**Kick-off: electric linear actuator, 80 mm frame**

Builders of packaging and process machines want to move flaps, dampers and slides where no compressed air is laid on. We will offer them an electric push-pull actuator that hangs between two pins like a cylinder. Plan for 1,500 a year.

**Performance**
- 500 N in push and pull, 100 mm stroke, 11 mm/s.
- Running for up to 10% of any ten minutes, in halls up to 40 °C.
- Holds 500 N with the power off.
- Stops itself at both ends, running on by no more than 3 mm. If an end stop fails, a second, independent stop must act before parts collide. A manual reset is acceptable after that.
- Survives a stall against a jammed machine.

**Fit**
- Round body 80 mm across. The cable entry may stand up to 25 mm above it.
- No more than 260 mm between pin centres when retracted.
- Both ends take 8 mm clevis pins, parallel to each other. The machine's front fork takes an eye 8 mm thick, and its rear fork a round end of 20 mm. The machine keeps the front eye from turning.
- No more than 4 kg.

**Supply and surroundings**
- 3 x 400 V, switched by two interlocked reversing contactors in the customer's cabinet. The control circuit is 24 to 230 V.
- One seven-core cable, 6.7 mm outside, including earth. Its connections must be reachable without disturbing the drive.
- Dust and splashing water: IP54.

**Making it**

We have a machine shop for turning, milling and grinding, and an assembly bench. Our usual suppliers cover castings, forgings, mouldings, sheet metal, gears, springs, rubber, heat treatment, plating and standard drive components.

**Design reasoning**

**What 500 N and 260 mm ask for**

The useful power is small: 500 N at 11 mm/s is 5.5 W. Length and holding are the hard parts. The load must stay put without power, so I start with a self-locking screw. A Tr10 x 2 thread has a lead angle of atan(2 / (pi x 9)) = 4 degrees. I assume 30% efficiency; anything under 50% locks. A ball screw would waste less, but the load would drive it backwards and it would need a brake, which costs length.

At 500 N the screw needs 500 x 2 / (2 pi x 0.3) = 530 N mm. At 11 mm/s it turns at 330 rpm.

An in-line layout puts the motor behind the screw. The nut's travel takes 100 + 19 mm, motor and rotor bearings 100, gears and thrust bearings about 38, and the two ends about 28. That makes 285 mm between pins, and I have 260. A motor beside the screw fails on width: a 72 mm stator next to an 18 mm nut is already 90 mm.

So the piston goes through the motor. The diameters nest: screw 10, piston bore 12, piston 16, nut 18, rotor shaft bore 19, stator bore 40, stator 72, tube 80. The pins then stand 235.7 mm apart retracted and 335.7 extended. I draw the actuator with its piston 21.3 mm out.

**A motor that stops without a brake**

I choose a frameless four-pole induction motor: 50 W, 1,350 rpm, 354 N mm, rated for 15% duty. Coupled straight to the screw it would be too fast and too weak, as the bearing seals take about 120 N mm and leave 234 against the 530 needed. A spur pair would push the screw off the rotor's axis, so the reduction is planetary. With module 1, a 21-tooth sun, three 21-tooth planets and a fixed 63-tooth ring, the ratio is 1 + 63/21 = 4. The speed is 1,350 / 4 x 2 / 60 = 11.25 mm/s. At 92% in the gears the motor can push (354 - 120) x 4 x 0.92 x 2 pi x 0.3 / 2 = 810 N. At pull-out I expect about 2,000 N, and that is the motor's own stall load on every piece in the thrust path. A sudden jam must also stop the rotor, which can raise the peak above that.

The rotor stores 1.1 J. With run-in seals at half their drag it turns 1.1 / 0.06 = 18 rad, or 1.5 mm of stroke. A contactor that takes 30 ms adds 0.3 mm, so I allow 1.9. A two-pole motor turns twice as fast and stores four times the energy in the same rotor. Even geared down to the same 11 mm/s it would run on by 2 x 1.5 + 0.3 = 3.3 mm, against the 3 allowed.

**Keeping the thrust out of the tube**

A planet carrier keyed to the screw sits between the screw's shoulder and a needle thrust bearing, which takes the push. A 7000 A angular-contact bearing takes the pull. A deep-groove bearing of the same 10 x 26 x 8 size should see only about 1 kN axially, half the stall. One M8 x 1 lock nut sets the pair without play.

Push runs through the bearing plate and the angular-contact bearing's outer ring straight into the head of the rear pin. Pull goes through four M4 screws into the rear cap, which holds that head from behind: 500 N a screw over 8.8 mm2 is 57 MPa. In normal work the tube therefore carries motor reaction and its own weight, but no thrust beyond that of the end switches' spring, under 100 N. The cap's other four screws pull on a clamp ring that lies just ahead of a snap ring in the tube.

The screw's thinnest section in pull is the 6.6 mm relief at its tail: 2,000 / 34.2 = 58 MPa, plus the nut's preload. For buckling I treat the whole length between pins as a 7.5 mm rod. At the outer stop Euler still gives 2.8 kN.

**Stops that the piston works itself**

Switches along the piston's path would need 100 mm of free wall, and the motor occupies it. Instead, the rod's guide sleeve can slide 6.8 mm each way against one centring spring. A collar behind the eye pushes it in; the nut's head pulls it out. A grooved cam on the sleeve lifts 6 mm balls onto three switches, and the balls keep the ramps' side thrust off the plungers.

A limit switch trips at 0.8 mm of sleeve travel and the safety switch at 3.8. Going in, the nut meets the screw's collar at 6.5. Going out, the sleeve meets the front cap's lip at 6.8. Each limit switch breaks only its own contactor, so the actuator can drive away from its stop. The safety switch opens positively and breaks both. The eye is then unpinned and the piston wound back by hand.

The cam dips into the rotor shaft's mouth, which needs a 24.6 mm bore. That sets the front bearing at 30 mm bore (6806). A 25 mm journal would leave 0.2 mm of wall.

**Materials and making at 1,500 a year**

Nearly all the round metal pieces are turned. The tube is S355, zinc plated, and the stator is shrunk into it so that heat leaves through the wall. Caps and guide sleeve are 6061-T6, which keeps the mass down. Shaft, screw, carrier and piston are C45; the piston is ground and hard-chromed because it runs through a seal in dust. The nut is phosphor bronze. The sun is 16MnCr5, hobbed, hardened and ground.

Plastic pieces with ribs, pegs or teeth are moulded, with 1 degree of draft as the general rule: terminal plate and motor shield in flame-retardant PBT, gear housing with its ring teeth in glass-filled PA6, planets in acetal. Where a moulding must hold a bearing or centre in the tube, it is turned afterwards.

**Wires in front, gears behind**

The chamber behind the front cap holds eight twin tabs on a 29.5 mm radius, with phases and control circuit at least 45 degrees apart. A nylon liner keeps live parts off the tube. The cable enters by an M12 gland on a saddle. Earth ends under its own screw opposite, and a slack lead carries it on to the sliding sleeve. The motor's leads arrive crimped, through a keyhole in shield and plate.

For service the front cap unscrews with a face spanner and slides off over the 19.5 mm collar, as its bore is 20. The spring stays captive between sleeve and cam.

Assembly starts with the stator, then the rotor with its gear housing, both from behind. The switch unit is closed on the bench and goes in from the front, followed by liner, gland and wiring. Screw, carrier and thrust bearings are set on the bench and enter from behind, then clamp ring, snap ring and rear cap. Piston, guide sleeve, front cap, collar and eye finish the front.

**Check against the brief**

- **Force:** met by calculation, 810 N against 500.
- **Stroke:** met, 100 mm between limit switches.
- **Speed:** met by calculation, 11.25 mm/s at nameplate speed. At 500 N the motor gives only about 264 of its 354 N mm, so the rotor slips less.
- **Duty and 40 °C:** to be tested. The motor is rated for 15%, and a thermal switch opens at 125 °C.
- **Holding:** met by the thread's friction; to be tested under vibration.
- **Run-on:** 1.9 mm estimated against 3; to be tested.
- **Second stop:** not met, as it is only partly independent; its run-on is also to be tested. At worst I estimate rest at 6.35 mm, only 0.15 short of contact. The safety switch has its own contacts but shares the cam and the contactors with the limit switches, so a welded contactor would defeat both stops. Before release it must get its own cam and, as the cable has no core left for a third contactor, its own means of cutting the motor inside the actuator, both of which may cost length; it must then be tested in both directions with a reversing contactor held closed.
- **Stall:** to be tested, but first the peak from the rotor's 1.1 J in a sudden jam must be worked out, and any piece that can't bear it made stronger. The stop collar's seat on the piston may see 2,000 / 15.3 mm2 = 131 MPa, and the piston's wall is only 0.97 mm beside its M14 threads: 2,000 / 46 mm2 = 44 MPa. The test must also show that the thermal switch or the cabinet's motor circuit breaker saves the winding.
- **Body and entry:** met, 80 mm across, with the gland 21.5 above.
- **Pin distance:** met, 235.7 mm.
- **Pins and forks:** met, 8 H7 holes, parallel, in an 8 mm eye and a 20 mm rear pin.
- **Mass:** about 3.5 kg estimated against 4; to be weighed.
- **Supply and cable:** met, with a 3 x 400 V motor, switches for 250 V against 230, seven cores, and a gland for 3 to 7 mm on the 6.7 mm cable.
- **Access:** met, from the front, with the eye unpinned so that the cap can slide off.
- **IP54:** to be tested.

Some weak spots stay open. The gland holds in a 2.5 mm wall, under two turns of thread, so it gets thread locker, and a pull on the cable must prove it. The gear housing's web meets the ring in a 0.8 mm radius, as a sharp corner there would invite cracks, but the rear bearing's shoulder and the closed ends of the tooth gaps are still sharp and must get radii before release. The gate positions on terminal plate and motor shield still need settling with the moulder. The model still lacks these radii and gates, as well as the safety switch's own cam and its own means of cutting the motor.

design.py (build123d, millimetres) builds the pieces and their assembly, and ends with product, the parts list, where each made piece names the folder of its shop programs. Its other words: bodies: what moves as one, the first standing still; joins: how the copies of a body hold; joints: a tree, each at 0 in the pose drawn; flexible: thin and springy; stops: copies that meet at the end of a range; couples: gears, screws, belts and cables; followers: pushed along until they touch; springs: their two ends; cables: drawn only; order: each copy with the way it comes from, and how far; show: about six seconds of the product at work; stands: false if it is held, hung or bolted down; mounted: what a wall, door or bench holds; planet: wheels on a carrier; in_place: wound, tied or threaded where it sits; yearly: how many are made in a year; spec: the ratings, loads, sizes and flows of such a product; lead: screwed in along its way; aside: pushed off its place meanwhile; drives: what moves each axis; tools: tool points with their payload. Part 1 of 3:

FILE: design.py
"""Coaxial electric linear actuator, 80 mm frame: 500 N, 100 mm stroke, 11 mm/s.

The hollow rotor turns the sun, the planet carrier turns the lead screw, and the screw moves the piston through the rotor.
A station (_AT) is the distance from the tube's front end toward the rear pin; a coaxial piece has its origin in its front face.
Angles run round the axis: 0 at the back, 90 on top, 180 on the near side.
"""
import math

from build123d import *


# ---------------------------------------------------------------- sizes

# Housing tube
TUBE_D, TUBE_L = 80, 193
AXIS_HEIGHT = TUBE_D / 2
CAP_THREAD_D, CAP_THREAD_L, FINE_PITCH = 76, 8.5, 1  # M76 x 1
CAP_RELIEF_D, CAP_RELIEF_L, CAP_RELIEF_FLANK = 76.2, 0.5, 30  # the thread runs out in a relief, clear of the cap seal's bore
SEAL_RAMP, SEAL_RAMP_R = 20, 1  # the lead-in from that relief into the bore, and its rounded edge, to ISO 3601-2
CHAMBER_D, SHIELD_SEAT_D, GEAR_SEAT_D = 75, 73, 74
STATOR_SHRINK = 0.09  # the stator's seat is so much under its size
LAND_D, LAND_AT = 71, 72  # the stator's stop
SNAP_AT, SNAP_W, SNAP_GROOVE_D, SNAP_BORE = 187.5, 1.5, 75.6, 70  # bore snap ring SB 74
GLAND_AT, GLAND_THREAD_D, GLAND_PITCH = 28, 12, 1.5  # M12 x 1.5, tapped in the wall, which is about as thick as a gland's lock nut
SET_SCREW_AT, SET_SCREW_ANGLE, SET_SCREW_D, SET_SCREW_PITCH = 155, 110, 3, 0.5  # M3
SET_SCREW_MOUTH_D = 3.8
SET_SCREW_L, SET_SCREW_HOLE_D = 6, 3.1  # it pins the gear housing
SHIELD_SCREW_AT, SHIELD_SCREW_ANGLE = 60, 290  # a second one holds and clocks the motor shield
SET_SCREWS = [(SET_SCREW_AT, SET_SCREW_ANGLE), (SHIELD_SCREW_AT, SHIELD_SCREW_ANGLE)]
EARTH_AT, EARTH_ANGLE, EARTH_SCREW_D, EARTH_PITCH = 25.5, 270, 3, 0.5  # M3; the driver reaches it through the gland's hole
EARTH_LUG_T, EARTH_BARREL, EARTH_WASHER = 0.8, 4.6, (3.2, 5.5, 0.6)
PIN_HOLE_D, PIN_HOLE_ANGLE = 8, 100  # 8 H7, for ISO 2341 clevis pins

# Front cap and liner
FRONT_CAP_AT, FRONT_CAP_L = -4, 15
CAP_HUB_L, CAP_SPIGOT_D, CAP_SPIGOT_L = 18.5, 74.7, 2
BOSS_D, BOSS_L = 40, 3
NOSE_D, LIP_L, GUIDE_D = 20, 2, 22
RECESS_HUB_D, RECESS_D, RECESS_DEPTH, RECESS_BEVEL, RECESS_FILLET = 28, 65, 5, 2, 1
SPANNER_HOLE_D, SPANNER_HOLE_DEPTH, SPANNER_CIRCLE = 4, 3, 56  # for a face spanner
LINER_AT = FRONT_CAP_AT + FRONT_CAP_L
LINER_D, LINER_BORE, LINER_L = 74.8, 70.4, 42.5
LINER_LIP_D, LINER_LIP_L, LINER_BEVEL = 69, 3, 1.95  # the bevel presses an O-ring into the corner between cap and tube
LINER_HOLE_D, NOTCH_W, NOTCH_DEPTH = 12.5, 4, 2.5  # the motor shield's tab clocks the liner
LINER_HOLES = [(GLAND_AT, 90), (EARTH_AT, EARTH_ANGLE)]

# Travel
STROKE, EXTENSION = 100, 21.3
# There is no brake. The rotor's 1.1 J runs down in 1.0 mm on new bearing seals, and in 1.9 mm at the worst: seals run in to
# half their drag, a load that cancels the centring spring, and a contactor that takes 30 ms.
RUN_DOWN = 1.9
SWITCH_STAGGER = RUN_DOWN + 1.1  # limit to safety switch; the two switches and the play of cam and balls take 0.75 of it
TRIP = 0.8  # the guide sleeve's travel to a limit switch
SAFETY_TRIP = TRIP + SWITCH_STAGGER
BOTTOMING = SAFETY_TRIP + RUN_DOWN + 0.8  # going in, to the screw's collar; the safety switch may open 0.65 late
OVERTRAVEL = BOTTOMING + 0.3  # to the sleeve's own stops, so that the terminal plate never takes the thrust

# Guide sleeve, spring and cam
SLEEVE_AT, SLEEVE_L, SLEEVE_BORE = -11, 56.6, 16.3
SLEEVE_BODY_Z = FRONT_CAP_AT + LIP_L + OVERTRAVEL - SLEEVE_AT  # body and seal stand back from the cap's lip by the overtravel
THRUST_RING_AT = FRONT_CAP_AT + CAP_HUB_L
SLEEVE_TAIL_Z = THRUST_RING_AT - SLEEVE_AT
SCRAPER_Z, SCRAPER_L, ROD_SEAL_W = 0.2, 2.5, 1.8  # scraper and rod seal lie ahead of the bush, in its seat
BUSH_D, BUSH_L, BUSH_Z = 18, 8, SCRAPER_Z + SCRAPER_L + ROD_SEAL_W
SLEEVE_GROOVE = (18.5, SLEEVE_BODY_Z + 1, 2.7)  # root diameter, start, width
THRUST_RING_D, THRUST_RING_L, SLIDING_BORE = 26, 4, 20.2
SPRING_AT = THRUST_RING_AT + THRUST_RING_L
SPRING_D, SPRING_WIRE, SPRING_COILS, SPRING_L, SPRING_FREE = 24.5, 1.8, 3, 19.5, 40  # 63 N fitted, 83 N at the stops
CONTACT_AT = SPRING_AT + SPRING_L  # the contact washer earths spring, cam and sleeve
CONTACT_D, CONTACT_BORE, CONTACT_TAB_R, CONTACT_TAB_L, CONTACT_ANGLE = 25.4, 20.5, 17.4, 9.5, 315
CONTACT_T, CONTACT_BEND_R = 0.8, 0.8
CUP_AT, CUP_D, CUP_L, CUP_BORE, CUP_FLOOR = 36, 29, 13, 25.8, 1.7
CAM_AT = CONTACT_AT + CONTACT_T
CAM_SPIGOT_D, CAM_COLLAR_D, CAM_D, CAM_NOSE_D, CAM_BORE = 22.8, 25.5, 23.6, 20.4, 18.3
CAM_GROOVE_AT, CAM_GROOVE_D, CAM_RAMP, CAM_NOSE_L = 56.7, 20, 45, 2.3
BALL_D, BALL_SLOT_W = 6, 6.2  # balls take the ramps' side thrust and push the plungers in line
CAM_GROOVE_W = 2 * SWITCH_STAGGER + BALL_D * math.tan(math.radians(CAM_RAMP / 2))
CAM_L = CAM_GROOVE_AT + SWITCH_STAGGER + OVERTRAVEL + 0.5 + CAM_NOSE_L - CAM_AT  # its rear land holds the switches open up to the stop
CAM_THREAD_L = SLEEVE_AT + SLEEVE_L - CAM_AT
SLEEVE_THREAD_L = CAM_THREAD_L + 2 * FINE_PITCH  # M20 x 1; it runs out ahead of the seated cam

# Piston
PISTON_D, PISTON_BORE, PISTON_L = 16, 12, 155
PISTON_AT = SLEEVE_AT - EXTENSION + TRIP
PISTON_THREAD_D = 14  # M14 x 1
COLLAR_D, COLLAR_L = 19.5, 2.5
EYE_L, EYE_FLATS, EYE_FLAT_L, EYE_SPIGOT_L = 16.5, 8, 15, 17
EYE_AT = PISTON_AT - COLLAR_L - EYE_L
NUT_D, NUT_L, NUT_SPIGOT_L, NUT_FLATS = 18, 19, 16, 16
NUT_AT = PISTON_AT + PISTON_L - NUT_SPIGOT_L

# Lead screw, Tr10 x 2 to ISO 2904
SCREW_D, LEAD, SCREW_CORE_D, NUT_CORE_D, NUT_ROOT_D, FLANK_ANGLE = 10, 2, 7.5, 8, 10.5, 30
SCREW_ROOT_W, NUT_ROOT_W = 0.7, 0.6
TIP_D, TIP_L = 6, 4
TIP_THREAD_D, TIP_PITCH, TIP_THREAD_L, TIP_DRILL_L = 3, 0.5, 7.5, 9  # M3
SCREW_THREAD_END, SCREW_RELIEF_D, SCREW_RELIEF_L = 132, 7.3, 4
SCREW_COLLAR_D, SCREW_COLLAR_AT = 13, NUT_AT + NUT_L + EXTENSION - TRIP + BOTTOMING
SCREW_AT = SCREW_COLLAR_AT - SCREW_RELIEF_L - SCREW_THREAD_END
TAIL_THREAD_D, TAIL_THREAD_L, TAIL_RELIEF_D, TAIL_RELIEF_L = 8, 10, 6.6, 1.5  # M8 x 1
LOCK_WASHER, LOCK_NUT_FLATS, LOCK_NUT_L = (8.4, 15, 1.6), 13, 6.8  # ISO 7092 and ISO 4032
KEY_W, KEY_L, KEYSEAT_DEPTH, KEYWAY_DEPTH, KEY_AT = 3, 8, 1.8, 1.4, 183  # DIN 6885 A 3 x 3 x 8
TIP_GUIDE_D, TIP_GUIDE_L = 11.7, 6
TIP_GUIDE_AT = SCREW_AT + TIP_L - TIP_GUIDE_L

# Terminal plate, switches and motor shield
DRAFT = 1
PLATE_AT = CUP_AT + CUP_L
PLATE_D, PLATE_L, WALL = 70.2, 5.5, 1.5
PLATE_HUB_D, PLATE_HUB_L, PLATE_HOLE_D = 27.6, 13.9, CAM_D + 0.15  # the hub guides the cam and the balls
BALL_PAD_R, BALL_PAD_W = 15.8, 9.4
TERMINAL_R, TAB_PITCH, TAB_W, TAB_T, TAB_H, TAB_SEAT, TAB_LEAD_IN = 29.5, 9.5, 6.3, 0.8, 11, 0.5, 0.8  # tabs 6.3 x 0.8 to DIN 46244
# Phases and control circuit are 45 degrees or more apart: 7.9 mm of air, where reinforced insulation needs 5.5.
TERMINALS = {"W": 27, "V": 63, "U": 117, "thermal": 162, "earth": 198, "out": 261, "in": 297, "feed": 333}
PLASTIC_BOSS_D, TERMINAL_BOSS_L, PILOT_D = 6, 7.5, 2.3
PLATE_SCREW_R, PLATE_SCREW_ANGLES = 21.5, (45, 135, 270)
LOOM_ANGLE, LOOM_D, LOOM_BORE, LOOM_AT, LOOM_L = 226, 6.2, 5.2, 41, 27
KEYHOLE_W, KEYHOLE_L = 3.4, 9  # the motor's leads pass plate and shield with their receptacles on
# The switches rest 9.1 from their holes and bottom at 7.1, and the cam takes them to 7.3. The limit switches open at 8.4 +/- 0.3;
# the safety switch opens at 8.4 +/- 0.2, and is forced open by 7.5.
PLUNGER_D, PLUNGER_L, PLUNGER_NOSE, PLUNGER_OFFSET, PLUNGER_OUT, PLUNGER_TRAVEL = 2.4, 4.4, 1.1, 2.75, 2.5, 2
BALL_R, PLUNGER_R = (CAM_GROOVE_D + BALL_D) / 2, CAM_GROOVE_D / 2 + BALL_D
SWITCH_L, SWITCH_H, SWITCH_T, SWITCH_R = 19.8, 9.5, 6.4, PLUNGER_R + PLUNGER_OUT  # subminiature V4 size
SWITCH_HOLE_R, SWITCH_HOLE_PITCH, SWITCH_HOLE_D = PLUNGER_R + 9.1, 9.5, 2.35
LUG_R, LUG_PITCH = SWITCH_R + SWITCH_H + 1.5, 16.2
SWITCHES = {"in": (354, CAM_GROOVE_AT - SWITCH_STAGGER), "out": (174, CAM_GROOVE_AT + SWITCH_STAGGER), "safety": (84, CAM_GROOVE_AT)}  # angle, station
SWITCH_LEADS = {"in": (-1, 292), "out": (1, 243), "safety": (1, 152)}  # the lug whose lead passes through the plate, and the hole's angle
LEAD_HOLE_R, LEAD_HOLE_D = 20.5, 2.2
SHIELD_AT = LINER_AT + LINER_L
SHIELD_RIM_D, SHIELD_RIM_L, SHIELD_BODY_L, SHIELD_L, SHIELD_HUB_D = 74.4, 2, 11, 17.5, 52
SHIELD_BORE, SHIELD_HOLE_D, RIB_W, RIBS = 68, CAM_D + 1, 1.2, 6

# Motor and its bearings (bore, outside, width)
STATOR_AT, STACK_L = 96, 35
STATOR_D, STATOR_BORE, AIR_GAP, SLOTS, BARS = 72, 40, 0.25, 12, 16
HEAD_D, HEAD_BORE, HEAD_L, HEAD_GAP, CORD = 59, 43, 14, 2, 0.8
FRONT_BEARING, REAR_BEARING = (30, 42, 7), (25, 47, 12)  # 6806-2RS and 6005-2RS
WAVE_WASHER_L = 1
SHAFT_AT = SHIELD_AT + SHIELD_BODY_L + WAVE_WASHER_L
SHAFT_L, SHAFT_D, SHAFT_BORE, ROTOR_SEAT_D = 100, 27.5, 19, 28
SHAFT_NECK_D, SHAFT_COLLAR_D, SHAFT_COLLAR_L = 29.8, 32.5, 3
SHAFT_MOUTH_D, SHAFT_MOUTH_L = CAM_D + 1, CAM_AT + CAM_L + OVERTRAVEL + 0.9 - SHAFT_AT  # room for the cam
REAR_BEARING_AT = 153

# Planetary stage
MODULE, SUN_TEETH, PLANET_TEETH, PLANETS = 1, 21, 21, 3
RING_TEETH = SUN_TEETH + 2 * PLANET_TEETH
RATIO = 1 + RING_TEETH / SUN_TEETH
PLANET_R = MODULE * (SUN_TEETH + PLANET_TEETH) / 2
PLANET_ANGLES = [180 + k * 360 / PLANETS for k in range(PLANETS)]
BACKLASH, RING_ADDENDUM = 0.08, 0.85
SUN_W, SUN_BORE = 11.5, 14
SUN_HUB_D, SUN_HUB_L = 18, 10  # pressed into the shaft, so that the hob runs out
SUN_AT = SHAFT_AT + SHAFT_L - SUN_HUB_L
PLANET_AT, PLANET_L, PLANET_W, PLANET_HUB_D = 168.65, 9.2, 8, 10
PLANET_RIM_BORE, PLANET_WEB, PLANET_FLOAT, TOOTH_LEAD_IN = 14.5, 2.4, 0.3, 0.8
PIN_HEAD_D, PIN_HEAD_L, PLANET_PIN_D = 9, 1, 6  # the head keeps the planet on the carrier
PLANET_PIN_SEAT_D, PLANET_PIN_SEAT_L = 5, 4.3  # pressed in up to its shoulder
PLANET_PIN_AT = PLANET_AT - PLANET_FLOAT / 2 - PIN_HEAD_L
HOUSING_AT, HOUSING_L, HOUSING_WALL = 146, 32, 2.5
HOUSING_HUB_Z, HOUSING_WEB_Z, HOUSING_LIP_D, RING_Z, RING_W = 5, 18, 42, 22.5, 8  # the web ends 1 ahead of the pins' heads
HOUSING_GROOVE = (71.7, 12.5, 2)
CARRIER_AT = HOUSING_AT + HOUSING_L
CARRIER_D, CARRIER_T, CARRIER_HUB_D, CARRIER_L = 50, 4.5, 14.95, 10
HOLDING_HOLE_D = 3  # a pin spanner holds the carrier through the bearing plate while the lock nut is tightened

# Rear end
CLAMP_RING_AT = HOUSING_AT + HOUSING_L + 0.2  # play, so that the snap ring always goes in
CLAMP_RING_BORE, CLAMP_RING_L = 52, SNAP_AT - CLAMP_RING_AT
CHANNEL_W, CHANNEL_DEPTH, CHANNEL_ARC = 6, 3, 60
# The needle bearing takes the push and the angular-contact bearing the pull; each bears 7 kN or more at rest.
# The lock nut sets them against each other without play, and thread locker keeps it.
NEEDLE_BEARING, NEEDLE_WASHER_T = (15, 28, 4), 1  # AXK 1528 between two washers AS 1528
THRUST_BEARING = (10, 26, 8)  # 7000 A
NEEDLE_AT, THRUST_AT, BEARING_PLATE_AT = CARRIER_AT + CARRIER_T, 188.5, 184.5
BEARING_PLATE_D, BEARING_PLATE_BORE, BEARING_PLATE_T, OUTER_RING_BORE = 49, 16.5, 5, 21
# The gear housing's tongue clocks the clamp ring; the ring clocks the bearing plate by a radial pin, and the cap by a dowel.
DOWEL_ANGLE, TONGUE_R, TONGUE_W, TONGUE_L, RING_NOTCH_W = 270, 35.2, 4.8, 2.5, 5  # from the pin hole
DOWEL_D, DOWEL_L, DOWEL_SEAT_D, DOWEL_HOLE_D, DOWEL_HOLE_DEPTH = 3, 12, 2.98, 3.15, 5
PLATE_PIN_L, PLATE_PIN_END_R, PLATE_PIN_DEPTH = 8, 27.3, 6.5
REAR_CAP_AT, REAR_CAP_END, REAR_CAP_D = 189.2, 203, 79.5
CAP_RECESS_D, CAP_RECESS_L = 52, 0.6  # clears the bearing plate
REAR_CAP_L = REAR_CAP_END - REAR_CAP_AT
REAR_CAP_GROOVE = (71.7, 1, 2)
RING_SCREW_R, BEARING_SCREW_R, REAR_SCREWS = 31.5, 18.5, 4
RING_SCREW_START = 45  # between the bearing screws
REAR_SCREW_D, REAR_SCREW_PITCH, CLEARANCE_D, COUNTERBORE_D, COUNTERBORE_DEPTH = 4, 0.7, 4.5, 8, 7.5  # M4
SEALING_WASHER = (4.1, 7.2, 1)  # bonded seal, whose lip keeps it on its screw
REAR_PIN_AT = THRUST_AT + THRUST_BEARING[2]
REAR_PIN_D, REAR_PIN_L, REAR_PIN_HOLE_Z = 20, 28.5, 18
REAR_PIN_HEAD_L, REAR_PIN_RECESS_D, REAR_PIN_RECESS_L = 2, 16, 10.5

# Cable entry
SADDLE_L, SADDLE_W, SADDLE_H, SADDLE_CORNER = 28, 20, 4, 3
GASKET_T, GASKET_SHEET, GASKET_INSET = 1, 1.2, 0.4  # squeezed and as cut
GLAND_SEAL_D, GLAND_SEAL_DEPTH = 15.6, 1.2
GLAND_FLATS, GLAND_CORNERS, GLAND_H, GLAND_THREAD_L, CABLE_D = 16, 17.7, 17.5, 10, 6.7
GLAND_HEXES = ((0, 2), (8.5, 3))  # start and height, on the body and on the cap nut
GLAND_NECK_D, GLAND_NUT_THREAD_D, GLAND_NUT_THREAD_Z, GLAND_NUT_Z = 13.4, 14.4, 4.3, 5.5

# ---------------------------------------------------------------- turned contours: (diameter, z, chamfer), front to rear

TUBE_OUTSIDE = [(TUBE_D, 0, 0.5), (TUBE_D, TUBE_L, 0.3)]
CAP_RELIEF_AT = CAP_THREAD_L + (CAP_RELIEF_D - CAP_THREAD_D) / 2 / math.tan(math.radians(CAP_RELIEF_FLANK))
SEAL_RAMP_AT = CAP_THREAD_L + CAP_RELIEF_L
SEAL_BORE_AT = SEAL_RAMP_AT + (CAP_RELIEF_D - CHAMBER_D) / 2 / math.tan(math.radians(SEAL_RAMP))
TUBE_MOUTH = [(CAP_THREAD_D, 0, 0.3), (CAP_THREAD_D, CAP_THREAD_L), (CAP_RELIEF_D, CAP_RELIEF_AT), (CAP_RELIEF_D, SEAL_RAMP_AT), (CHAMBER_D, SEAL_BORE_AT)]
TUBE_SEATS = [
    (CHAMBER_D, SHIELD_AT + SHIELD_RIM_L), (SHIELD_SEAT_D, SHIELD_AT + SHIELD_RIM_L, 0.3), (SHIELD_SEAT_D, LAND_AT),
    (LAND_D, LAND_AT + 1), (LAND_D, STATOR_AT), (STATOR_D - STATOR_SHRINK, STATOR_AT), (STATOR_D - STATOR_SHRINK, HOUSING_AT, 0.3),
    (GEAR_SEAT_D, HOUSING_AT), (GEAR_SEAT_D, TUBE_L, 0.6)]
TUBE_INSIDE = TUBE_MOUTH + TUBE_SEATS
SNAP_GROOVE = (SNAP_GROOVE_D, SNAP_AT - 0.1, SNAP_W + 0.1)

CAP_THREAD_END = FRONT_CAP_L - CAP_SPIGOT_L
FRONT_CAP_OUTSIDE = [
    (BOSS_D, 0, 0.4), (BOSS_D, BOSS_L), (CAP_THREAD_D, BOSS_L, 0.8), (CAP_THREAD_D, CAP_THREAD_END - 0.65), (CAP_SPIGOT_D, CAP_THREAD_END),
    (CAP_SPIGOT_D, FRONT_CAP_L, 0.2), (RECESS_HUB_D, FRONT_CAP_L), (RECESS_HUB_D, CAP_HUB_L, 0.4)]
FRONT_CAP_INSIDE = [(NOSE_D, 0, 0.3), (NOSE_D, LIP_L, 0.3), (GUIDE_D, LIP_L), (GUIDE_D, CAP_HUB_L, 0.4)]

LINER_OUTSIDE = [(LINER_D, 0, LINER_BEVEL), (LINER_D, LINER_L, 0.3)]
LINER_INSIDE = [(LINER_LIP_D, 0, 0.2), (LINER_LIP_D, LINER_LIP_L - 1), (LINER_BORE, LINER_LIP_L), (LINER_BORE, LINER_L, 0.3)]

SLEEVE_OUTSIDE = [
    (NOSE_D - 0.1, 0, 0.4), (NOSE_D - 0.1, SLEEVE_BODY_Z), (GUIDE_D - 0.07, SLEEVE_BODY_Z, 0.3),
    (GUIDE_D - 0.07, SLEEVE_TAIL_Z), (NOSE_D, SLEEVE_TAIL_Z), (NOSE_D, SLEEVE_L, 0.6)]
SLEEVE_INSIDE = [(BUSH_D, 0, 0.2), (BUSH_D, BUSH_Z + BUSH_L), (SLEEVE_BORE, BUSH_Z + BUSH_L, 0.3), (SLEEVE_BORE, SLEEVE_L, 0.3)]

SCRAPER_OUTSIDE = [(BUSH_D + 0.04, 0, 0.7), (BUSH_D + 0.04, SCRAPER_L, 0.3)]
SCRAPER_INSIDE = [(PISTON_D + 0.05, 0), (PISTON_D + 0.05, SCRAPER_L, 0.15)]

THRUST_RING_OUTSIDE = [(THRUST_RING_D, 0, 0.3), (THRUST_RING_D, 2), (SPRING_D, THRUST_RING_L)]
THRUST_RING_INSIDE = [(SLIDING_BORE, 0, 0.2), (SLIDING_BORE, THRUST_RING_L, 0.2)]

CAM_COLLAR_L, CAM_GROOVE_Z = PLATE_AT - OVERTRAVEL - CAM_AT, CAM_GROOVE_AT - CAM_AT
RAMP_L = (CAM_D - CAM_GROOVE_D) / 2 / math.tan(math.radians(CAM_RAMP))
CAM_GROOVE = [
    (CAM_D, CAM_GROOVE_Z - CAM_GROOVE_W / 2 - RAMP_L), (CAM_GROOVE_D, CAM_GROOVE_Z - CAM_GROOVE_W / 2),
    (CAM_GROOVE_D, CAM_GROOVE_Z + CAM_GROOVE_W / 2), (CAM_D, CAM_GROOVE_Z + CAM_GROOVE_W / 2 + RAMP_L)]
CAM_OUTSIDE = [
    (CAM_SPIGOT_D, 0, 0.3), (CAM_SPIGOT_D, CUP_FLOOR + 0.1), (CAM_COLLAR_D, CUP_FLOOR + 0.1, 0.3), (CAM_COLLAR_D, CAM_COLLAR_L), (CAM_D, CAM_COLLAR_L),
    *CAM_GROOVE, (CAM_D, CAM_L - CAM_NOSE_L), (CAM_NOSE_D, CAM_L)]
CAM_RELIEF = (NOSE_D + 0.3, CAM_THREAD_L - 2, 2)
CAM_INSIDE = [(NOSE_D, 0, 0.3), (NOSE_D, CAM_THREAD_L), (CAM_BORE, CAM_THREAD_L), (CAM_BORE, CAM_L, 0.5)]

PLATE_BORE = [(PLATE_HOLE_D, 0, 0.4), (PLATE_HOLE_D, PLATE_HUB_L)]

EYE_THREAD_END, NUT_THREAD_END = EYE_SPIGOT_L - COLLAR_L + 2, NUT_SPIGOT_L + 2
PISTON_OUTSIDE = [(PISTON_D - 0.05, 0, 0.3), (PISTON_D - 0.05, PISTON_L, 0.1)]
PISTON_CORE_D, TAP_ROOM = PISTON_THREAD_D - FINE_PITCH, 3
PISTON_ENDS = [[(PISTON_THREAD_D, 0, 0.2), (PISTON_THREAD_D, end), (PISTON_CORE_D, end), (PISTON_CORE_D, end + TAP_ROOM), (PISTON_BORE, end + TAP_ROOM + 0.2)]
               for end in (EYE_THREAD_END, NUT_THREAD_END)]
PISTON_INSIDE = PISTON_ENDS[0] + [(d, PISTON_L - z, *size) for d, z, *size in PISTON_ENDS[1][::-1]]

COLLAR_OUTSIDE = [(COLLAR_D, 0, 0.3), (COLLAR_D, COLLAR_L, 0.3)]
COLLAR_INSIDE = [(PISTON_THREAD_D + 0.1, 0, 0.3), (PISTON_THREAD_D + 0.1, COLLAR_L, 0.3)]

EYE_OUTSIDE = [(PISTON_D, PISTON_D / 2), (PISTON_D, EYE_L), (PISTON_THREAD_D, EYE_L), (PISTON_THREAD_D, EYE_L + EYE_SPIGOT_L, 0.7)]

NUT_OUTSIDE = [(PISTON_THREAD_D, 0, 0.7), (PISTON_THREAD_D, NUT_SPIGOT_L), (NUT_D, NUT_SPIGOT_L), (NUT_D, NUT_L, 0.4)]
NUT_RELIEF = (PISTON_THREAD_D - 1.4, NUT_SPIGOT_L - 1.5, 1.5)
NUT_INSIDE = [(NUT_CORE_D, 0, 0.4), (NUT_CORE_D, NUT_L, 0.4)]

SCREW_SEAT_Z, SCREW_TAIL_Z = CARRIER_AT - SCREW_AT, REAR_PIN_AT - 0.5 - SCREW_AT
SCREW_L = SCREW_TAIL_Z + TAIL_THREAD_L
SCREW_OUTSIDE = [
    (TIP_D, 0, 0.3), (TIP_D, TIP_L), (SCREW_D, TIP_L, 0.5), (SCREW_D, SCREW_COLLAR_AT - SCREW_AT),
    (SCREW_COLLAR_D, SCREW_COLLAR_AT - SCREW_AT, 0.3), (SCREW_COLLAR_D, SCREW_SEAT_Z), (THRUST_BEARING[0] - 0.01, SCREW_SEAT_Z),
    (THRUST_BEARING[0] - 0.01, SCREW_TAIL_Z, 0.3), (TAIL_THREAD_D, SCREW_TAIL_Z), (TAIL_THREAD_D, SCREW_L, 0.7)]
SCREW_RELIEF = (SCREW_RELIEF_D, SCREW_THREAD_END, SCREW_RELIEF_L)
TAIL_RELIEF = (TAIL_RELIEF_D, SCREW_TAIL_Z, TAIL_RELIEF_L)

TIP_GUIDE_OUTSIDE = [(TIP_GUIDE_D, 0, 0.8), (TIP_GUIDE_D, TIP_GUIDE_L, 0.3)]
TIP_GUIDE_INSIDE = [(TIP_THREAD_D + 0.4, 0), (TIP_THREAD_D + 0.4, TIP_GUIDE_L - TIP_L), (TIP_D + 0.1, TIP_GUIDE_L - TIP_L), (TIP_D + 0.1, TIP_GUIDE_L, 0.3)]

FRONT_JOURNAL_D, ROTOR_FIT_D, REAR_JOURNAL_D = FRONT_BEARING[0] + 0.01, ROTOR_SEAT_D + 0.04, REAR_BEARING[0] + 0.01
SHAFT_NECK_Z, ROTOR_Z, REAR_JOURNAL_Z = FRONT_BEARING[2] + SHAFT_COLLAR_L, STATOR_AT - SHAFT_AT, REAR_BEARING_AT - SHAFT_AT
SHAFT_OUTSIDE = [
    (FRONT_JOURNAL_D, 0, 0.4), (FRONT_JOURNAL_D, FRONT_BEARING[2]), (SHAFT_COLLAR_D, FRONT_BEARING[2], 0.2), (SHAFT_COLLAR_D, SHAFT_NECK_Z - 1),
    (SHAFT_NECK_D, SHAFT_NECK_Z), (SHAFT_NECK_D, ROTOR_Z), (ROTOR_FIT_D, ROTOR_Z), (ROTOR_FIT_D, ROTOR_Z + STACK_L), (SHAFT_D, ROTOR_Z + STACK_L + 1),
    (SHAFT_D, REAR_JOURNAL_Z, 0.2), (REAR_JOURNAL_D, REAR_JOURNAL_Z), (REAR_JOURNAL_D, SHAFT_L, 0.4)]
SHAFT_BORE_L = SHAFT_L - SUN_HUB_L - 1
SHAFT_INSIDE = [
    (SHAFT_MOUTH_D, 0, 0.4), (SHAFT_MOUTH_D, SHAFT_MOUTH_L), (SHAFT_BORE, SHAFT_MOUTH_L, 0.5),
    (SHAFT_BORE, SHAFT_BORE_L), (SUN_HUB_D, SHAFT_BORE_L + 0.2), (SUN_HUB_D, SHAFT_L, 0.4)]

SUN_D, SUN_L = MODULE * (SUN_TEETH + 2), SUN_HUB_L + SUN_W
SUN_OUTSIDE = [(SUN_HUB_D + 0.025, 0, 0.4), (SUN_HUB_D + 0.025, SUN_HUB_L), (SUN_D, SUN_HUB_L), (SUN_D, SUN_L, 0.5)]
SUN_INSIDE = [(SUN_BORE, 0, 0.4), (SUN_BORE, SUN_L, 0.3)]

SHIELD_PILOT = [(SHIELD_RIM_D, SHIELD_RIM_L), (SHIELD_SEAT_D - 0.08, SHIELD_RIM_L), (SHIELD_SEAT_D - 0.08, SHIELD_BODY_L, 0.6)]
SHIELD_SEAT = [(SHIELD_HOLE_D, SHIELD_BODY_L), (FRONT_BEARING[1] + 0.03, SHIELD_BODY_L), (FRONT_BEARING[1] + 0.03, SHIELD_L, 0.5)]

HOUSING_SEAT_END = REAR_BEARING_AT + REAR_BEARING[2] - HOUSING_AT
HOUSING_PILOT = [(GEAR_SEAT_D - 0.06, 0, 0.3), (GEAR_SEAT_D - 0.06, RING_Z)]
HOUSING_SEAT = [(REAR_BEARING[1], HOUSING_HUB_Z, 0.5), (REAR_BEARING[1], HOUSING_SEAT_END), (HOUSING_LIP_D, HOUSING_SEAT_END)]

PIN_SHOULDER_Z = PIN_HEAD_L + PLANET_L + PLANET_FLOAT
PLANET_PIN_OUTSIDE = [
    (PIN_HEAD_D, 0, 0.3), (PIN_HEAD_D, PIN_HEAD_L), (PLANET_PIN_D, PIN_HEAD_L), (PLANET_PIN_D, PIN_SHOULDER_Z),
    (PLANET_PIN_SEAT_D + 0.03, PIN_SHOULDER_Z), (PLANET_PIN_SEAT_D + 0.03, PIN_SHOULDER_Z + PLANET_PIN_SEAT_L, 0.4)]

CARRIER_OUTSIDE = [(CARRIER_D, 0, 0.3), (CARRIER_D, CARRIER_T, 0.3), (CARRIER_HUB_D, CARRIER_T), (CARRIER_HUB_D, CARRIER_L, 0.3)]
CARRIER_INSIDE = [(THRUST_BEARING[0], 0, 0.4), (THRUST_BEARING[0], CARRIER_L, 0.3)]

CLAMP_RING_OUTSIDE = [(GEAR_SEAT_D - 0.1, 0, 0.4), (GEAR_SEAT_D - 0.1, CLAMP_RING_L, 0.2)]
CLAMP_RING_INSIDE = [(CLAMP_RING_BORE, 0, 0.4), (CLAMP_RING_BORE, CLAMP_RING_L, 0.4)]

BEARING_PLATE_OUTSIDE = [(BEARING_PLATE_D, 0, 0.3), (BEARING_PLATE_D, BEARING_PLATE_T, 0.3)]
NEEDLE_SEAT_Z, THRUST_SEAT_Z = NEEDLE_AT + NEEDLE_BEARING[2] - BEARING_PLATE_AT, THRUST_AT - BEARING_PLATE_AT
BEARING_PLATE_INSIDE = [
    (NEEDLE_BEARING[1] + 0.3, 0, 0.3), (NEEDLE_BEARING[1] + 0.3, NEEDLE_SEAT_Z), (BEARING_PLATE_BORE, NEEDLE_SEAT_Z), (BEARING_PLATE_BORE, THRUST_SEAT_Z - 0.5),
    (OUTER_RING_BORE, THRUST_SEAT_Z - 0.5), (OUTER_RING_BORE, THRUST_SEAT_Z), (THRUST_BEARING[1] + 0.04, THRUST_SEAT_Z), (THRUST_BEARING[1] + 0.04, BEARING_PLATE_T, 0.2)]

SPIGOT_L, POCKET_L = TUBE_L - REAR_CAP_AT, REAR_PIN_AT + REAR_PIN_HEAD_L - REAR_CAP_AT
REAR_CAP_OUTSIDE = [(GEAR_SEAT_D - 0.06, 0, 0.3), (GEAR_SEAT_D - 0.06, SPIGOT_L), (REAR_CAP_D, SPIGOT_L, 0.2), (REAR_CAP_D, REAR_CAP_L, 0.8)]
REAR_CAP_INSIDE = [
    (CAP_RECESS_D, 0), (CAP_RECESS_D, CAP_RECESS_L), (THRUST_BEARING[1] + 0.02, CAP_RECESS_L, 0.4), (THRUST_BEARING[1] + 0.02, POCKET_L),
    (REAR_PIN_D, POCKET_L, 0.4), (REAR_PIN_D, REAR_CAP_L, 0.2)]

REAR_PIN_OUTSIDE = [
    (THRUST_BEARING[1] - 0.2, 0, 0.3), (THRUST_BEARING[1] - 0.2, REAR_PIN_HEAD_L, 0.3),
    (REAR_PIN_D - 0.05, REAR_PIN_HEAD_L), (REAR_PIN_D - 0.05, REAR_PIN_L, 0.8)]
REAR_PIN_INSIDE = [(OUTER_RING_BORE, 0), (OUTER_RING_BORE, 0.5), (REAR_PIN_RECESS_D, 0.5, 0.3), (REAR_PIN_RECESS_D, REAR_PIN_RECESS_L)]

# ---------------------------------------------------------------- sketch helpers

UP = (Align.CENTER, Align.CENTER, Align.MIN)
DOWN = (Align.CENTER, Align.CENTER, Align.MAX)
OUTWARD = (Align.MIN, Align.CENTER, Align.MIN)
SLOPE = math.tan(math.radians(DRAFT))


def polar(radius, angle):
    return radius * math.cos(math.radians(angle)), radius * math.sin(math.radians(angle))


def chamfered(contour, inside=False):
    """A contour's (diameter, z) points with its chamfers cut; its ends run into the faces."""
    step = 2 if inside else -2
    run = [(contour[0][0] + step, contour[0][1]), *contour, (contour[-1][0] + step, contour[-1][1])]
    points = []
    for before, (d, z, *size), after in zip(run, run[1:], run[2:]):
        for near in (before, after) if size else ():
            share = size[0] / math.hypot((near[0] - d) / 2, near[1] - z)
            points.append((d + (near[0] - d) * share, z + (near[1] - z) * share))
        if not size:
            points.append((d, z))
    return points


def half_section(outside, inside=None):
    """The face between two contours, to revolve about Z; without an inner one it reaches the axis."""
    outer = chamfered(outside)
    inner = chamfered(inside, True) if inside else [(0, outer[0][1]), (0, outer[-1][1])]
    return Face(Wire.make_polygon([(d / 2, 0, z) for d, z in outer + inner[::-1]]))


def groove_section(groove, mouth_d):
    root_d, start, width = groove
    return half_section([(root_d, start), (root_d, start + width)], [(mouth_d, start), (mouth_d, start + width)])


def drilled_section(d, depth):
    """A blind hole from z = 0 with its 118 degree point."""
    return half_section([(d, 0), (d, depth)], [(0, 0), (0, depth + 0.3 * d)])


def gear_outline(teeth, tip_d, root_d, thinning):
    """Involute spur teeth of 20 degrees, the first on +X."""
    pitch_r = MODULE * teeth / 2
    base_r = pitch_r * math.cos(math.radians(20))
    involute = lambda r: math.tan(math.acos(base_r / r)) - math.acos(base_r / r)
    half = lambda r: math.degrees((math.pi * MODULE / 2 - thinning) / 2 / pitch_r + involute(pitch_r) - involute(max(r, base_r)))
    foot_r, tip_r, root_r, step = max(base_r, root_d / 2), tip_d / 2, root_d / 2, 360 / teeth
    radii = (foot_r, 0.6 * foot_r + 0.4 * tip_r, tip_r)
    edges = []
    for at in (k * step for k in range(teeth)):
        for side in (-1, 1):
            edges.append(Edge.make_three_point_arc(*(polar(r, at + side * half(r)) for r in radii)))
            if foot_r > root_r:
                edges.append(Edge.make_line(polar(root_r, at + side * half(root_r)), polar(foot_r, at + side * half(foot_r))))
        edges.append(Edge.make_three_point_arc(*(polar(tip_r, at + k * half(tip_r)) for k in (-1, 0, 1))))
        edges.append(Edge.make_three_point_arc(*(polar(root_r, at + a) for a in (half(root_r), step / 2, step - half(root_r)))))
    return Face(Wire(edges))


def thread_turn(root_d, mouth_d, root_w):
    """One right-hand turn of a trapezoidal groove, starting on +X at z = 0."""
    mouth_w = root_w + abs(mouth_d - root_d) * math.tan(math.radians(FLANK_ANGLE / 2))
    corners = [(root_d / 2, 0, -root_w / 2), (mouth_d / 2, 0, -mouth_w / 2), (mouth_d / 2, 0, mouth_w / 2), (root_d / 2, 0, root_w / 2)]
    return Solid.sweep(Face(Wire.make_polygon(corners)), Edge.make_helix(LEAD, LEAD, root_d / 2), is_frenet=True)


def rings(builder, *corners):
    """The circular edges of a revolved part that lie nearest to the given (diameter, z) corners."""
    circles = builder.edges().filter_by(GeomType.CIRCLE)
    return [min(circles, key=lambda edge: math.hypot(edge.radius - d / 2, edge.arc_center.Z - z)) for d, z in corners]


def switch_spots(name, radius, pitch):
    """Two points either side of a switch's middle."""
    return [tuple(Vector(radius, PLUNGER_OFFSET + side * pitch / 2).rotate(Axis.Z, SWITCHES[name][0]))[:2] for side in (-1, 1)]


def keyhole(d):
    """The way of the motor's leads: round for their sleeve, with a slot at one side for a receptacle."""
    with BuildSketch() as hole:
        with PolarLocations(TERMINAL_R, 1, LOOM_ANGLE):
            Circle(d / 2)
            SlotCenterPoint((0, KEYHOLE_L / 2), (0, KEYHOLE_L - KEYHOLE_W / 2), KEYHOLE_W)
    return hole.sketch


# ---------------------------------------------------------------- housing


def make_housing_tube():
    with BuildPart() as tube:
        revolve(half_section(TUBE_OUTSIDE, TUBE_INSIDE), Axis.Z)
        fillet(rings(tube, (CHAMBER_D, SEAL_BORE_AT)), SEAL_RAMP_R)
        revolve(groove_section(SNAP_GROOVE, LAND_D), Axis.Z, mode=Mode.SUBTRACT)
        for station, angle, d in ((GLAND_AT, 90, GLAND_THREAD_D), (EARTH_AT, EARTH_ANGLE, EARTH_SCREW_D)):
            with Locations(Plane((0, 0, station), z_dir=polar(1, angle))):
                Cylinder(d / 2, TUBE_D, align=UP, mode=Mode.SUBTRACT)
        with Locations(*(Plane((*polar(TUBE_D / 2, angle), station), z_dir=polar(1, angle)) for station, angle in SET_SCREWS)):
            CounterSinkHole(SET_SCREW_D / 2, SET_SCREW_MOUTH_D / 2, SET_SCREW_L, 90)
    return tube.part


def make_front_cap():
    floor = FRONT_CAP_L - RECESS_DEPTH
    with BuildPart() as cap:
        revolve(half_section(FRONT_CAP_OUTSIDE, FRONT_CAP_INSIDE), Axis.Z)
        recess = [(RECESS_D, floor), (RECESS_D, FRONT_CAP_L - RECESS_BEVEL), (RECESS_D + 2 * RECESS_BEVEL, FRONT_CAP_L)]
        revolve(half_section(recess, [(RECESS_HUB_D, floor), (RECESS_HUB_D, FRONT_CAP_L)]), Axis.Z, mode=Mode.SUBTRACT)
        fillet(rings(cap, (RECESS_HUB_D, floor), (RECESS_D, floor)), RECESS_FILLET)
        for side in (-1, 1):
            hole = Pos(0, side * SPANNER_CIRCLE / 2, BOSS_L) * revolve(drilled_section(SPANNER_HOLE_D, SPANNER_HOLE_DEPTH), Axis.Z, mode=Mode.PRIVATE)
            add(hole, mode=Mode.SUBTRACT)
    return cap.part


def make_liner():
    with BuildPart() as liner:
        revolve(half_section(LINER_OUTSIDE, LINER_INSIDE), Axis.Z)
        with Locations(*(Plane((0, 0, station - LINER_AT), z_dir=polar(1, angle)) for station, angle in LINER_HOLES)):
            Cylinder(LINER_HOLE_D / 2, LINER_D, align=UP, mode=Mode.SUBTRACT)
        with Locations((0, LINER_D / 2, LINER_L)):
            Box(NOTCH_W, LINER_D / 4, NOTCH_DEPTH, align=DOWN, mode=Mode.SUBTRACT)
    return liner.part


def make_saddle():
    """Origin on the tube's crown, X along the tube."""
    seat_r = TUBE_D / 2 + GASKET_T
    foot = math.sqrt(seat_r ** 2 - (SADDLE_W / 2) ** 2) - TUBE_D / 2 - 0.2
    with BuildPart() as saddle:
        with BuildSketch(Plane.XY.offset(foot)):
            RectangleRounded(SADDLE_L, SADDLE_W, SADDLE_CORNER)
        extrude(amount=SADDLE_H - foot, taper=DRAFT)
        fillet(saddle.faces().sort_by(Axis.Z)[-1].edges(), 0.6)
        with Locations((0, 0, -TUBE_D / 2)):
            Cylinder(seat_r, 2 * SADDLE_L, rotation=(0, 90, 0), mode=Mode.SUBTRACT)
        with Locations((0, 0, SADDLE_H)):
            Cone(GLAND_THREAD_D / 2 + 0.1, GLAND_THREAD_D / 2 + 0.2, SADDLE_H + 1, align=DOWN, mode=Mode.SUBTRACT)
            Cylinder(GLAND_SEAL_D / 2, GLAND_SEAL_DEPTH, align=DOWN, mode=Mode.SUBTRACT)
    return saddle.part


def make_saddle_gasket():
    """Origin on the tube's crown, draped over it."""
    with BuildPart() as gasket:
        with BuildSketch():
            RectangleRounded(SADDLE_L - 2 * GASKET_INSET, SADDLE_W - 2 * GASKET_INSET, SADDLE_CORNER - GASKET_INSET)
            Circle(GLAND_THREAD_D / 2 + 0.1, mode=Mode.SUBTRACT)
        extrude(amount=SADDLE_H, both=True)
        with Locations((0, 0, -TUBE_D / 2)):
            Cylinder(TUBE_D / 2 + GASKET_SHEET, 2 * SADDLE_L, rotation=(0, 90, 0), mode=Mode.INTERSECT)
            Cylinder(TUBE_D / 2, 2 * SADDLE_L, rotation=(0, 90, 0), mode=Mode.SUBTRACT)
    return gasket.part


def make_clamp_ring():
    with BuildPart() as ring:
        revolve(half_section(CLAMP_RING_OUTSIDE, CLAMP_RING_INSIDE), Axis.Z)
        for z in (0, CLAMP_RING_L - CHANNEL_DEPTH):
            with BuildSketch(Plane.XY.offset(z)):
                with PolarLocations(0, REAR_SCREWS):
                    arc = Edge.make_circle(RING_SCREW_R, start_angle=-CHANNEL_ARC / 2, end_angle=CHANNEL_ARC / 2)
                    SlotArc(arc, CHANNEL_W)
            extrude(amount=CHANNEL_DEPTH, mode=Mode.SUBTRACT)
        with Locations((0, 0, CLAMP_RING_L)), PolarLocations(RING_SCREW_R, REAR_SCREWS, RING_SCREW_START):
            CounterSinkHole(REAR_SCREW_D / 2, REAR_SCREW_D / 2 + 0.3, counter_sink_angle=90)
        with PolarLocations(RING_SCREW_R, 1, DOWEL_ANGLE):
            Hole(DOWEL_SEAT_D / 2)
            Box(GEAR_SEAT_D / 4, RING_NOTCH_W, CHANNEL_DEPTH, align=OUTWARD, mode=Mode.SUBTRACT)
        with PolarLocations(0, 1, RING_SCREW_START):
            Box(PLATE_PIN_END_R + 0.5, DOWEL_HOLE_D, CLAMP_RING_L, align=OUTWARD, mode=Mode.SUBTRACT)
    return ring.part


def make_bearing_plate():
    with BuildPart() as plate:
        revolve(half_section(BEARING_PLATE_OUTSIDE, BEARING_PLATE_INSIDE), Axis.Z)
        with Locations((0, 0, BEARING_PLATE_T)), PolarLocations(BEARING_SCREW_R, REAR_SCREWS):
            CounterSinkHole(REAR_SCREW_D / 2, REAR_SCREW_D / 2 + 0.3, counter_sink_angle=90)
        rim = Plane((*polar(BEARING_PLATE_D / 2, RING_SCREW_START), BEARING_PLATE_T / 2), z_dir=polar(-1, RING_SCREW_START))
        add(rim * revolve(drilled_section(DOWEL_SEAT_D, PLATE_PIN_DEPTH), Axis.Z, mode=Mode.PRIVATE), mode=Mode.SUBTRACT)
    return plate.part

def make_rear_cap():
    with BuildPart() as cap:
        revolve(half_section(REAR_CAP_OUTSIDE, REAR_CAP_INSIDE), Axis.Z)
        revolve(groove_section(REAR_CAP_GROOVE, TUBE_D), Axis.Z, mode=Mode.SUBTRACT)
        for radius, start in ((RING_SCREW_R, RING_SCREW_START), (BEARING_SCREW_R, 0)):
            with Locations((0, 0, REAR_CAP_L)), PolarLocations(radius, REAR_SCREWS, start):
                CounterBoreHole(CLEARANCE_D / 2, COUNTERBORE_D / 2, COUNTERBORE_DEPTH)
        with PolarLocations(RING_SCREW_R, 1, DOWEL_ANGLE):
            add(revolve(drilled_section(DOWEL_HOLE_D, DOWEL_HOLE_DEPTH), Axis.Z, mode=Mode.PRIVATE), mode=Mode.SUBTRACT)
            Cone(DOWEL_HOLE_D / 2 + 0.4, DOWEL_HOLE_D / 2 - 0.1, 0.5, align=UP, mode=Mode.SUBTRACT)
    return cap.part


def make_rear_pin():
    with BuildPart() as pin:
        revolve(half_section(REAR_PIN_OUTSIDE), Axis.Z)
        revolve(half_section(REAR_PIN_INSIDE), Axis.Z, mode=Mode.SUBTRACT)
        with Locations(*(Plane((side * REAR_PIN_D / 2, 0, REAR_PIN_HOLE_Z), z_dir=(side, 0, 0)) for side in (-1, 1))):
            CounterSinkHole(PIN_HOLE_D / 2, PIN_HOLE_D / 2 + 0.5, REAR_PIN_D / 2 + 1, 90)
    return pin.part


# ---------------------------------------------------------------- piston and screw


def make_piston_tube():
    with BuildPart() as piston:
        revolve(half_section(PISTON_OUTSIDE, PISTON_INSIDE), Axis.Z)
    return piston.part


def make_stop_collar():
    with BuildPart() as collar:
        revolve(half_section(COLLAR_OUTSIDE, COLLAR_INSIDE), Axis.Z)
    return collar.part


def make_rod_eye():
    with BuildPart() as eye:
        with BuildSketch(Plane.XZ):
            with BuildLine():
                RadiusArc((0, 0), (PISTON_D / 2, PISTON_D / 2), -PISTON_D / 2)
                Polyline(*((d / 2, z) for d, z in chamfered(EYE_OUTSIDE)), (0, EYE_L + EYE_SPIGOT_L), (0, 0))
            make_face()
        revolve(axis=Axis.Z)
        with Locations(*((side * (EYE_FLATS + PISTON_D) / 2, 0, 0) for side in (-1, 1))):
            Box(PISTON_D, 2 * PISTON_D, EYE_FLAT_L, align=UP, mode=Mode.SUBTRACT)
        with Locations(*(Plane((side * EYE_FLATS / 2, 0, PISTON_D / 2), z_dir=(side, 0, 0)) for side in (-1, 1))):
            CounterSinkHole(PIN_HOLE_D / 2, PIN_HOLE_D / 2 + 0.3, EYE_FLATS / 2 + 1, 90)
    return eye.part


def make_screw_nut():
    turn = thread_turn(NUT_ROOT_D, NUT_CORE_D - 0.4, NUT_ROOT_W)
    with BuildPart() as nut:
        revolve(half_section(NUT_OUTSIDE, NUT_INSIDE), Axis.Z)
        revolve(groove_section(NUT_RELIEF, NUT_D + 1), Axis.Z, mode=Mode.SUBTRACT)
        with Locations(*((side * (NUT_FLATS + NUT_D) / 2, 0, 0) for side in (-1, 1))):
            Box(NUT_D, NUT_D, NUT_L, align=UP, mode=Mode.SUBTRACT)
        for k in range(-1, NUT_L // LEAD + 1):
            add(Pos(0, 0, k * LEAD) * turn, mode=Mode.SUBTRACT, clean=False)
    return nut.part


def make_lead_screw():
    turn = thread_turn(SCREW_CORE_D, SCREW_D + 0.4, SCREW_ROOT_W)
    with BuildPart() as screw:
        revolve(half_section(SCREW_OUTSIDE), Axis.Z)
        for relief in (SCREW_RELIEF, TAIL_RELIEF):
            revolve(groove_section(relief, SCREW_COLLAR_D), Axis.Z, mode=Mode.SUBTRACT)
        revolve(half_section([(TIP_THREAD_D + 0.6, 0), (TIP_THREAD_D, 0.3), (TIP_THREAD_D, TIP_THREAD_L)]), Axis.Z, mode=Mode.SUBTRACT)
        revolve(drilled_section(TIP_THREAD_D - TIP_PITCH, TIP_DRILL_L), Axis.Z, mode=Mode.SUBTRACT)
        with BuildSketch(Plane.YZ.offset(SCREW_D / 2 - KEYSEAT_DEPTH)):
            with Locations((0, KEY_AT - SCREW_AT)):
                SlotOverall(KEY_L, KEY_W, rotation=90)
        extrude(amount=KEY_W, mode=Mode.SUBTRACT)
        add([Pos(0, 0, z) * turn for z in range(0, SCREW_THREAD_END + 1, LEAD)[1:]], mode=Mode.SUBTRACT, clean=False)
    return screw.part


def make_tip_guide():
    with BuildPart() as guide:
        revolve(half_section(TIP_GUIDE_OUTSIDE, TIP_GUIDE_INSIDE), Axis.Z)
    return guide.part


# ---------------------------------------------------------------- limit switch gear


def make_guide_sleeve():
    with BuildPart() as sleeve:
        revolve(half_section(SLEEVE_OUTSIDE, SLEEVE_INSIDE), Axis.Z)
        revolve(groove_section(SLEEVE_GROOVE, GUIDE_D + 1), Axis.Z, mode=Mode.SUBTRACT)
    return sleeve.part


def make_scraper_ring():
    with BuildPart() as ring:
        revolve(half_section(SCRAPER_OUTSIDE, SCRAPER_INSIDE), Axis.Z)
    return ring.part


def make_thrust_ring():
    with BuildPart() as ring:
        revolve(half_section(THRUST_RING_OUTSIDE, THRUST_RING_INSIDE), Axis.Z)
    return ring.part


def make_centring_spring():
    with BuildPart() as spring:
        with BuildSketch():
            Circle(SPRING_D / 2)
            Circle(SPRING_D / 2 - SPRING_WIRE, mode=Mode.SUBTRACT)
        extrude(amount=SPRING_L)
    return spring.part


def make_contact_washer():
    """Its tab, 6.3 x 0.8 to DIN 46244, points forward along the spring."""
    root, face = CONTACT_TAB_R - CONTACT_T / 2, CONTACT_TAB_R + CONTACT_T / 2
    with BuildPart() as washer:
        with BuildSketch(Plane.XZ) as section:
            Polygon((CONTACT_BORE / 2, 0), (root, 0), (root, -CONTACT_TAB_L), (face, -CONTACT_TAB_L), (face, CONTACT_T), (CONTACT_BORE / 2, CONTACT_T), align=None)
            for corner, radius in (((root, 0, 0), CONTACT_BEND_R), ((face, CONTACT_T, 0), CONTACT_BEND_R + CONTACT_T)):
                fillet(section.vertices().sort_by_distance(corner)[0], radius)
        extrude(amount=TAB_W / 2, both=True)
        chamfer(washer.edges().filter_by(Axis.X).group_by(Axis.Z)[0], TAB_LEAD_IN)
        Cylinder(CONTACT_D / 2, CONTACT_T, align=UP)
        Hole(CONTACT_BORE / 2)
    return washer.part


def make_spring_cup():
    seat = CAM_AT - CUP_AT
    floor, hole_d = seat + CUP_FLOOR, CAM_SPIGOT_D + 0.3
    outside = [(CUP_D, 0, 0.3), (CUP_D + 2 * SLOPE * CUP_L, CUP_L)]
    inside = [(CUP_BORE + 2 * SLOPE * seat, 0, 0.3), (CUP_BORE, seat), (hole_d, seat), (hole_d, floor),
              (CUP_BORE, floor), (CUP_BORE + 2 * SLOPE * (CUP_L - floor), CUP_L)]
    with BuildPart() as cup:
        revolve(half_section(outside, inside), Axis.Z)
        fillet(rings(cup, inside[4]), 0.3)
        Box(CUP_D, TAB_W + 0.5, seat, align=OUTWARD, mode=Mode.SUBTRACT)
    return cup.part


def make_switch_cam():
    with BuildPart() as cam:
        revolve(half_section(CAM_OUTSIDE, CAM_INSIDE), Axis.Z)
        revolve(groove_section(CAM_RELIEF, PISTON_D), Axis.Z, mode=Mode.SUBTRACT)
    return cam.part


def make_terminal_plate(stock=0.0):
    """With stock: the moulding, before its hub is bored."""
    hub_l = PLATE_HUB_L - WALL
    bore = [(PLATE_HOLE_D - 2 * stock, 0), (PLATE_HOLE_D - stock, PLATE_HUB_L)] if stock else PLATE_BORE
    outside = [(PLATE_D - 2 * SLOPE * PLATE_L, 0, 0.4), (PLATE_D, PLATE_L)]
    inside = [(PLATE_HUB_D, 0), (PLATE_HUB_D, WALL), (PLATE_D - 2 * WALL - 0.2, WALL), (PLATE_D - 2 * WALL, PLATE_L)]
    with BuildPart() as plate:
        revolve(half_section(outside, inside), Axis.Z)
        fillet(rings(plate, inside[2]), 0.3)
        # hub, with a slot for each ball; the slot's round end keeps the ball out of the bore
        revolve(half_section([(PLATE_HUB_D + 2 * SLOPE * hub_l, 0), (PLATE_HUB_D + 2 * SLOPE * hub_l, WALL), (PLATE_HUB_D, PLATE_HUB_L)], bore), Axis.Z)
        for angle, station in SWITCHES.values():
            with BuildSketch(Plane.XY.offset(WALL).rotated((0, 0, angle))):
                with Locations((BALL_PAD_R, 0)):
                    Rectangle(BALL_PAD_R - PLATE_HOLE_D / 2 - 0.3, BALL_PAD_W, align=(Align.MAX, Align.CENTER))
            extrude(amount=hub_l, taper=DRAFT)
            with BuildSketch(Plane.XY.offset(station - BALL_SLOT_W / 2 - PLATE_AT).rotated((0, 0, angle))):
                SlotCenterPoint((BALL_PAD_R, 0), (BALL_R - 0.1, 0), BALL_SLOT_W - 0.05)
            extrude(amount=hub_l, taper=-0.6 * DRAFT, mode=Mode.SUBTRACT)
        for name, (angle, station) in SWITCHES.items():
            seat = station - SWITCH_T / 2 - PLATE_AT
            with Locations(*switch_spots(name, SWITCH_HOLE_R, SWITCH_HOLE_PITCH)):
                if seat > WALL + 0.1:
                    with Locations((0, 0, WALL)):
                        Cone(1.8, 1.7, seat - WALL, align=UP)
                with Locations((0, 0, seat)):
                    Cone(1.15, 1.05, 5, align=UP)
        # the out switch's posts are tied to the bosses beside them
        for post, name in zip(switch_spots("out", SWITCH_HOLE_R, SWITCH_HOLE_PITCH), ("thermal", "earth")):
            with BuildSketch(Plane.XY.offset(WALL)):
                SlotCenterPoint((Vector(post) + Vector(polar(TERMINAL_R, TERMINALS[name]))) / 2, post, 2.4)
            extrude(amount=TERMINAL_BOSS_L - WALL - 0.5, taper=DRAFT)
        for angle in TERMINALS.values():
            with BuildSketch(Plane.XY.offset(WALL).rotated((0, 0, angle))):
                with Locations((TERMINAL_R, 0)):
                    Circle(PLASTIC_BOSS_D / 2)
                    Rectangle(4.5, WALL, align=(Align.MIN, Align.CENTER))
            extrude(amount=TERMINAL_BOSS_L - WALL, taper=DRAFT)
            with Locations(Rot(0, 0, angle) * Pos(TERMINAL_R, 0)):
                Box(TAB_W + 0.2, TAB_PITCH + TAB_T + 0.2, TAB_SEAT, align=UP, mode=Mode.SUBTRACT)
                Cylinder(PILOT_D / 2, TERMINAL_BOSS_L - 0.8, align=UP, mode=Mode.SUBTRACT)
        with Locations(*(polar(LEAD_HOLE_R, angle) for _, angle in SWITCH_LEADS.values())):
            Hole(LEAD_HOLE_D / 2)
        with Locations(*(polar(PLATE_SCREW_R, angle) for angle in PLATE_SCREW_ANGLES)):
            Hole(1.6)
        extrude(keyhole(LOOM_D), WALL, mode=Mode.SUBTRACT)
    return plate.part
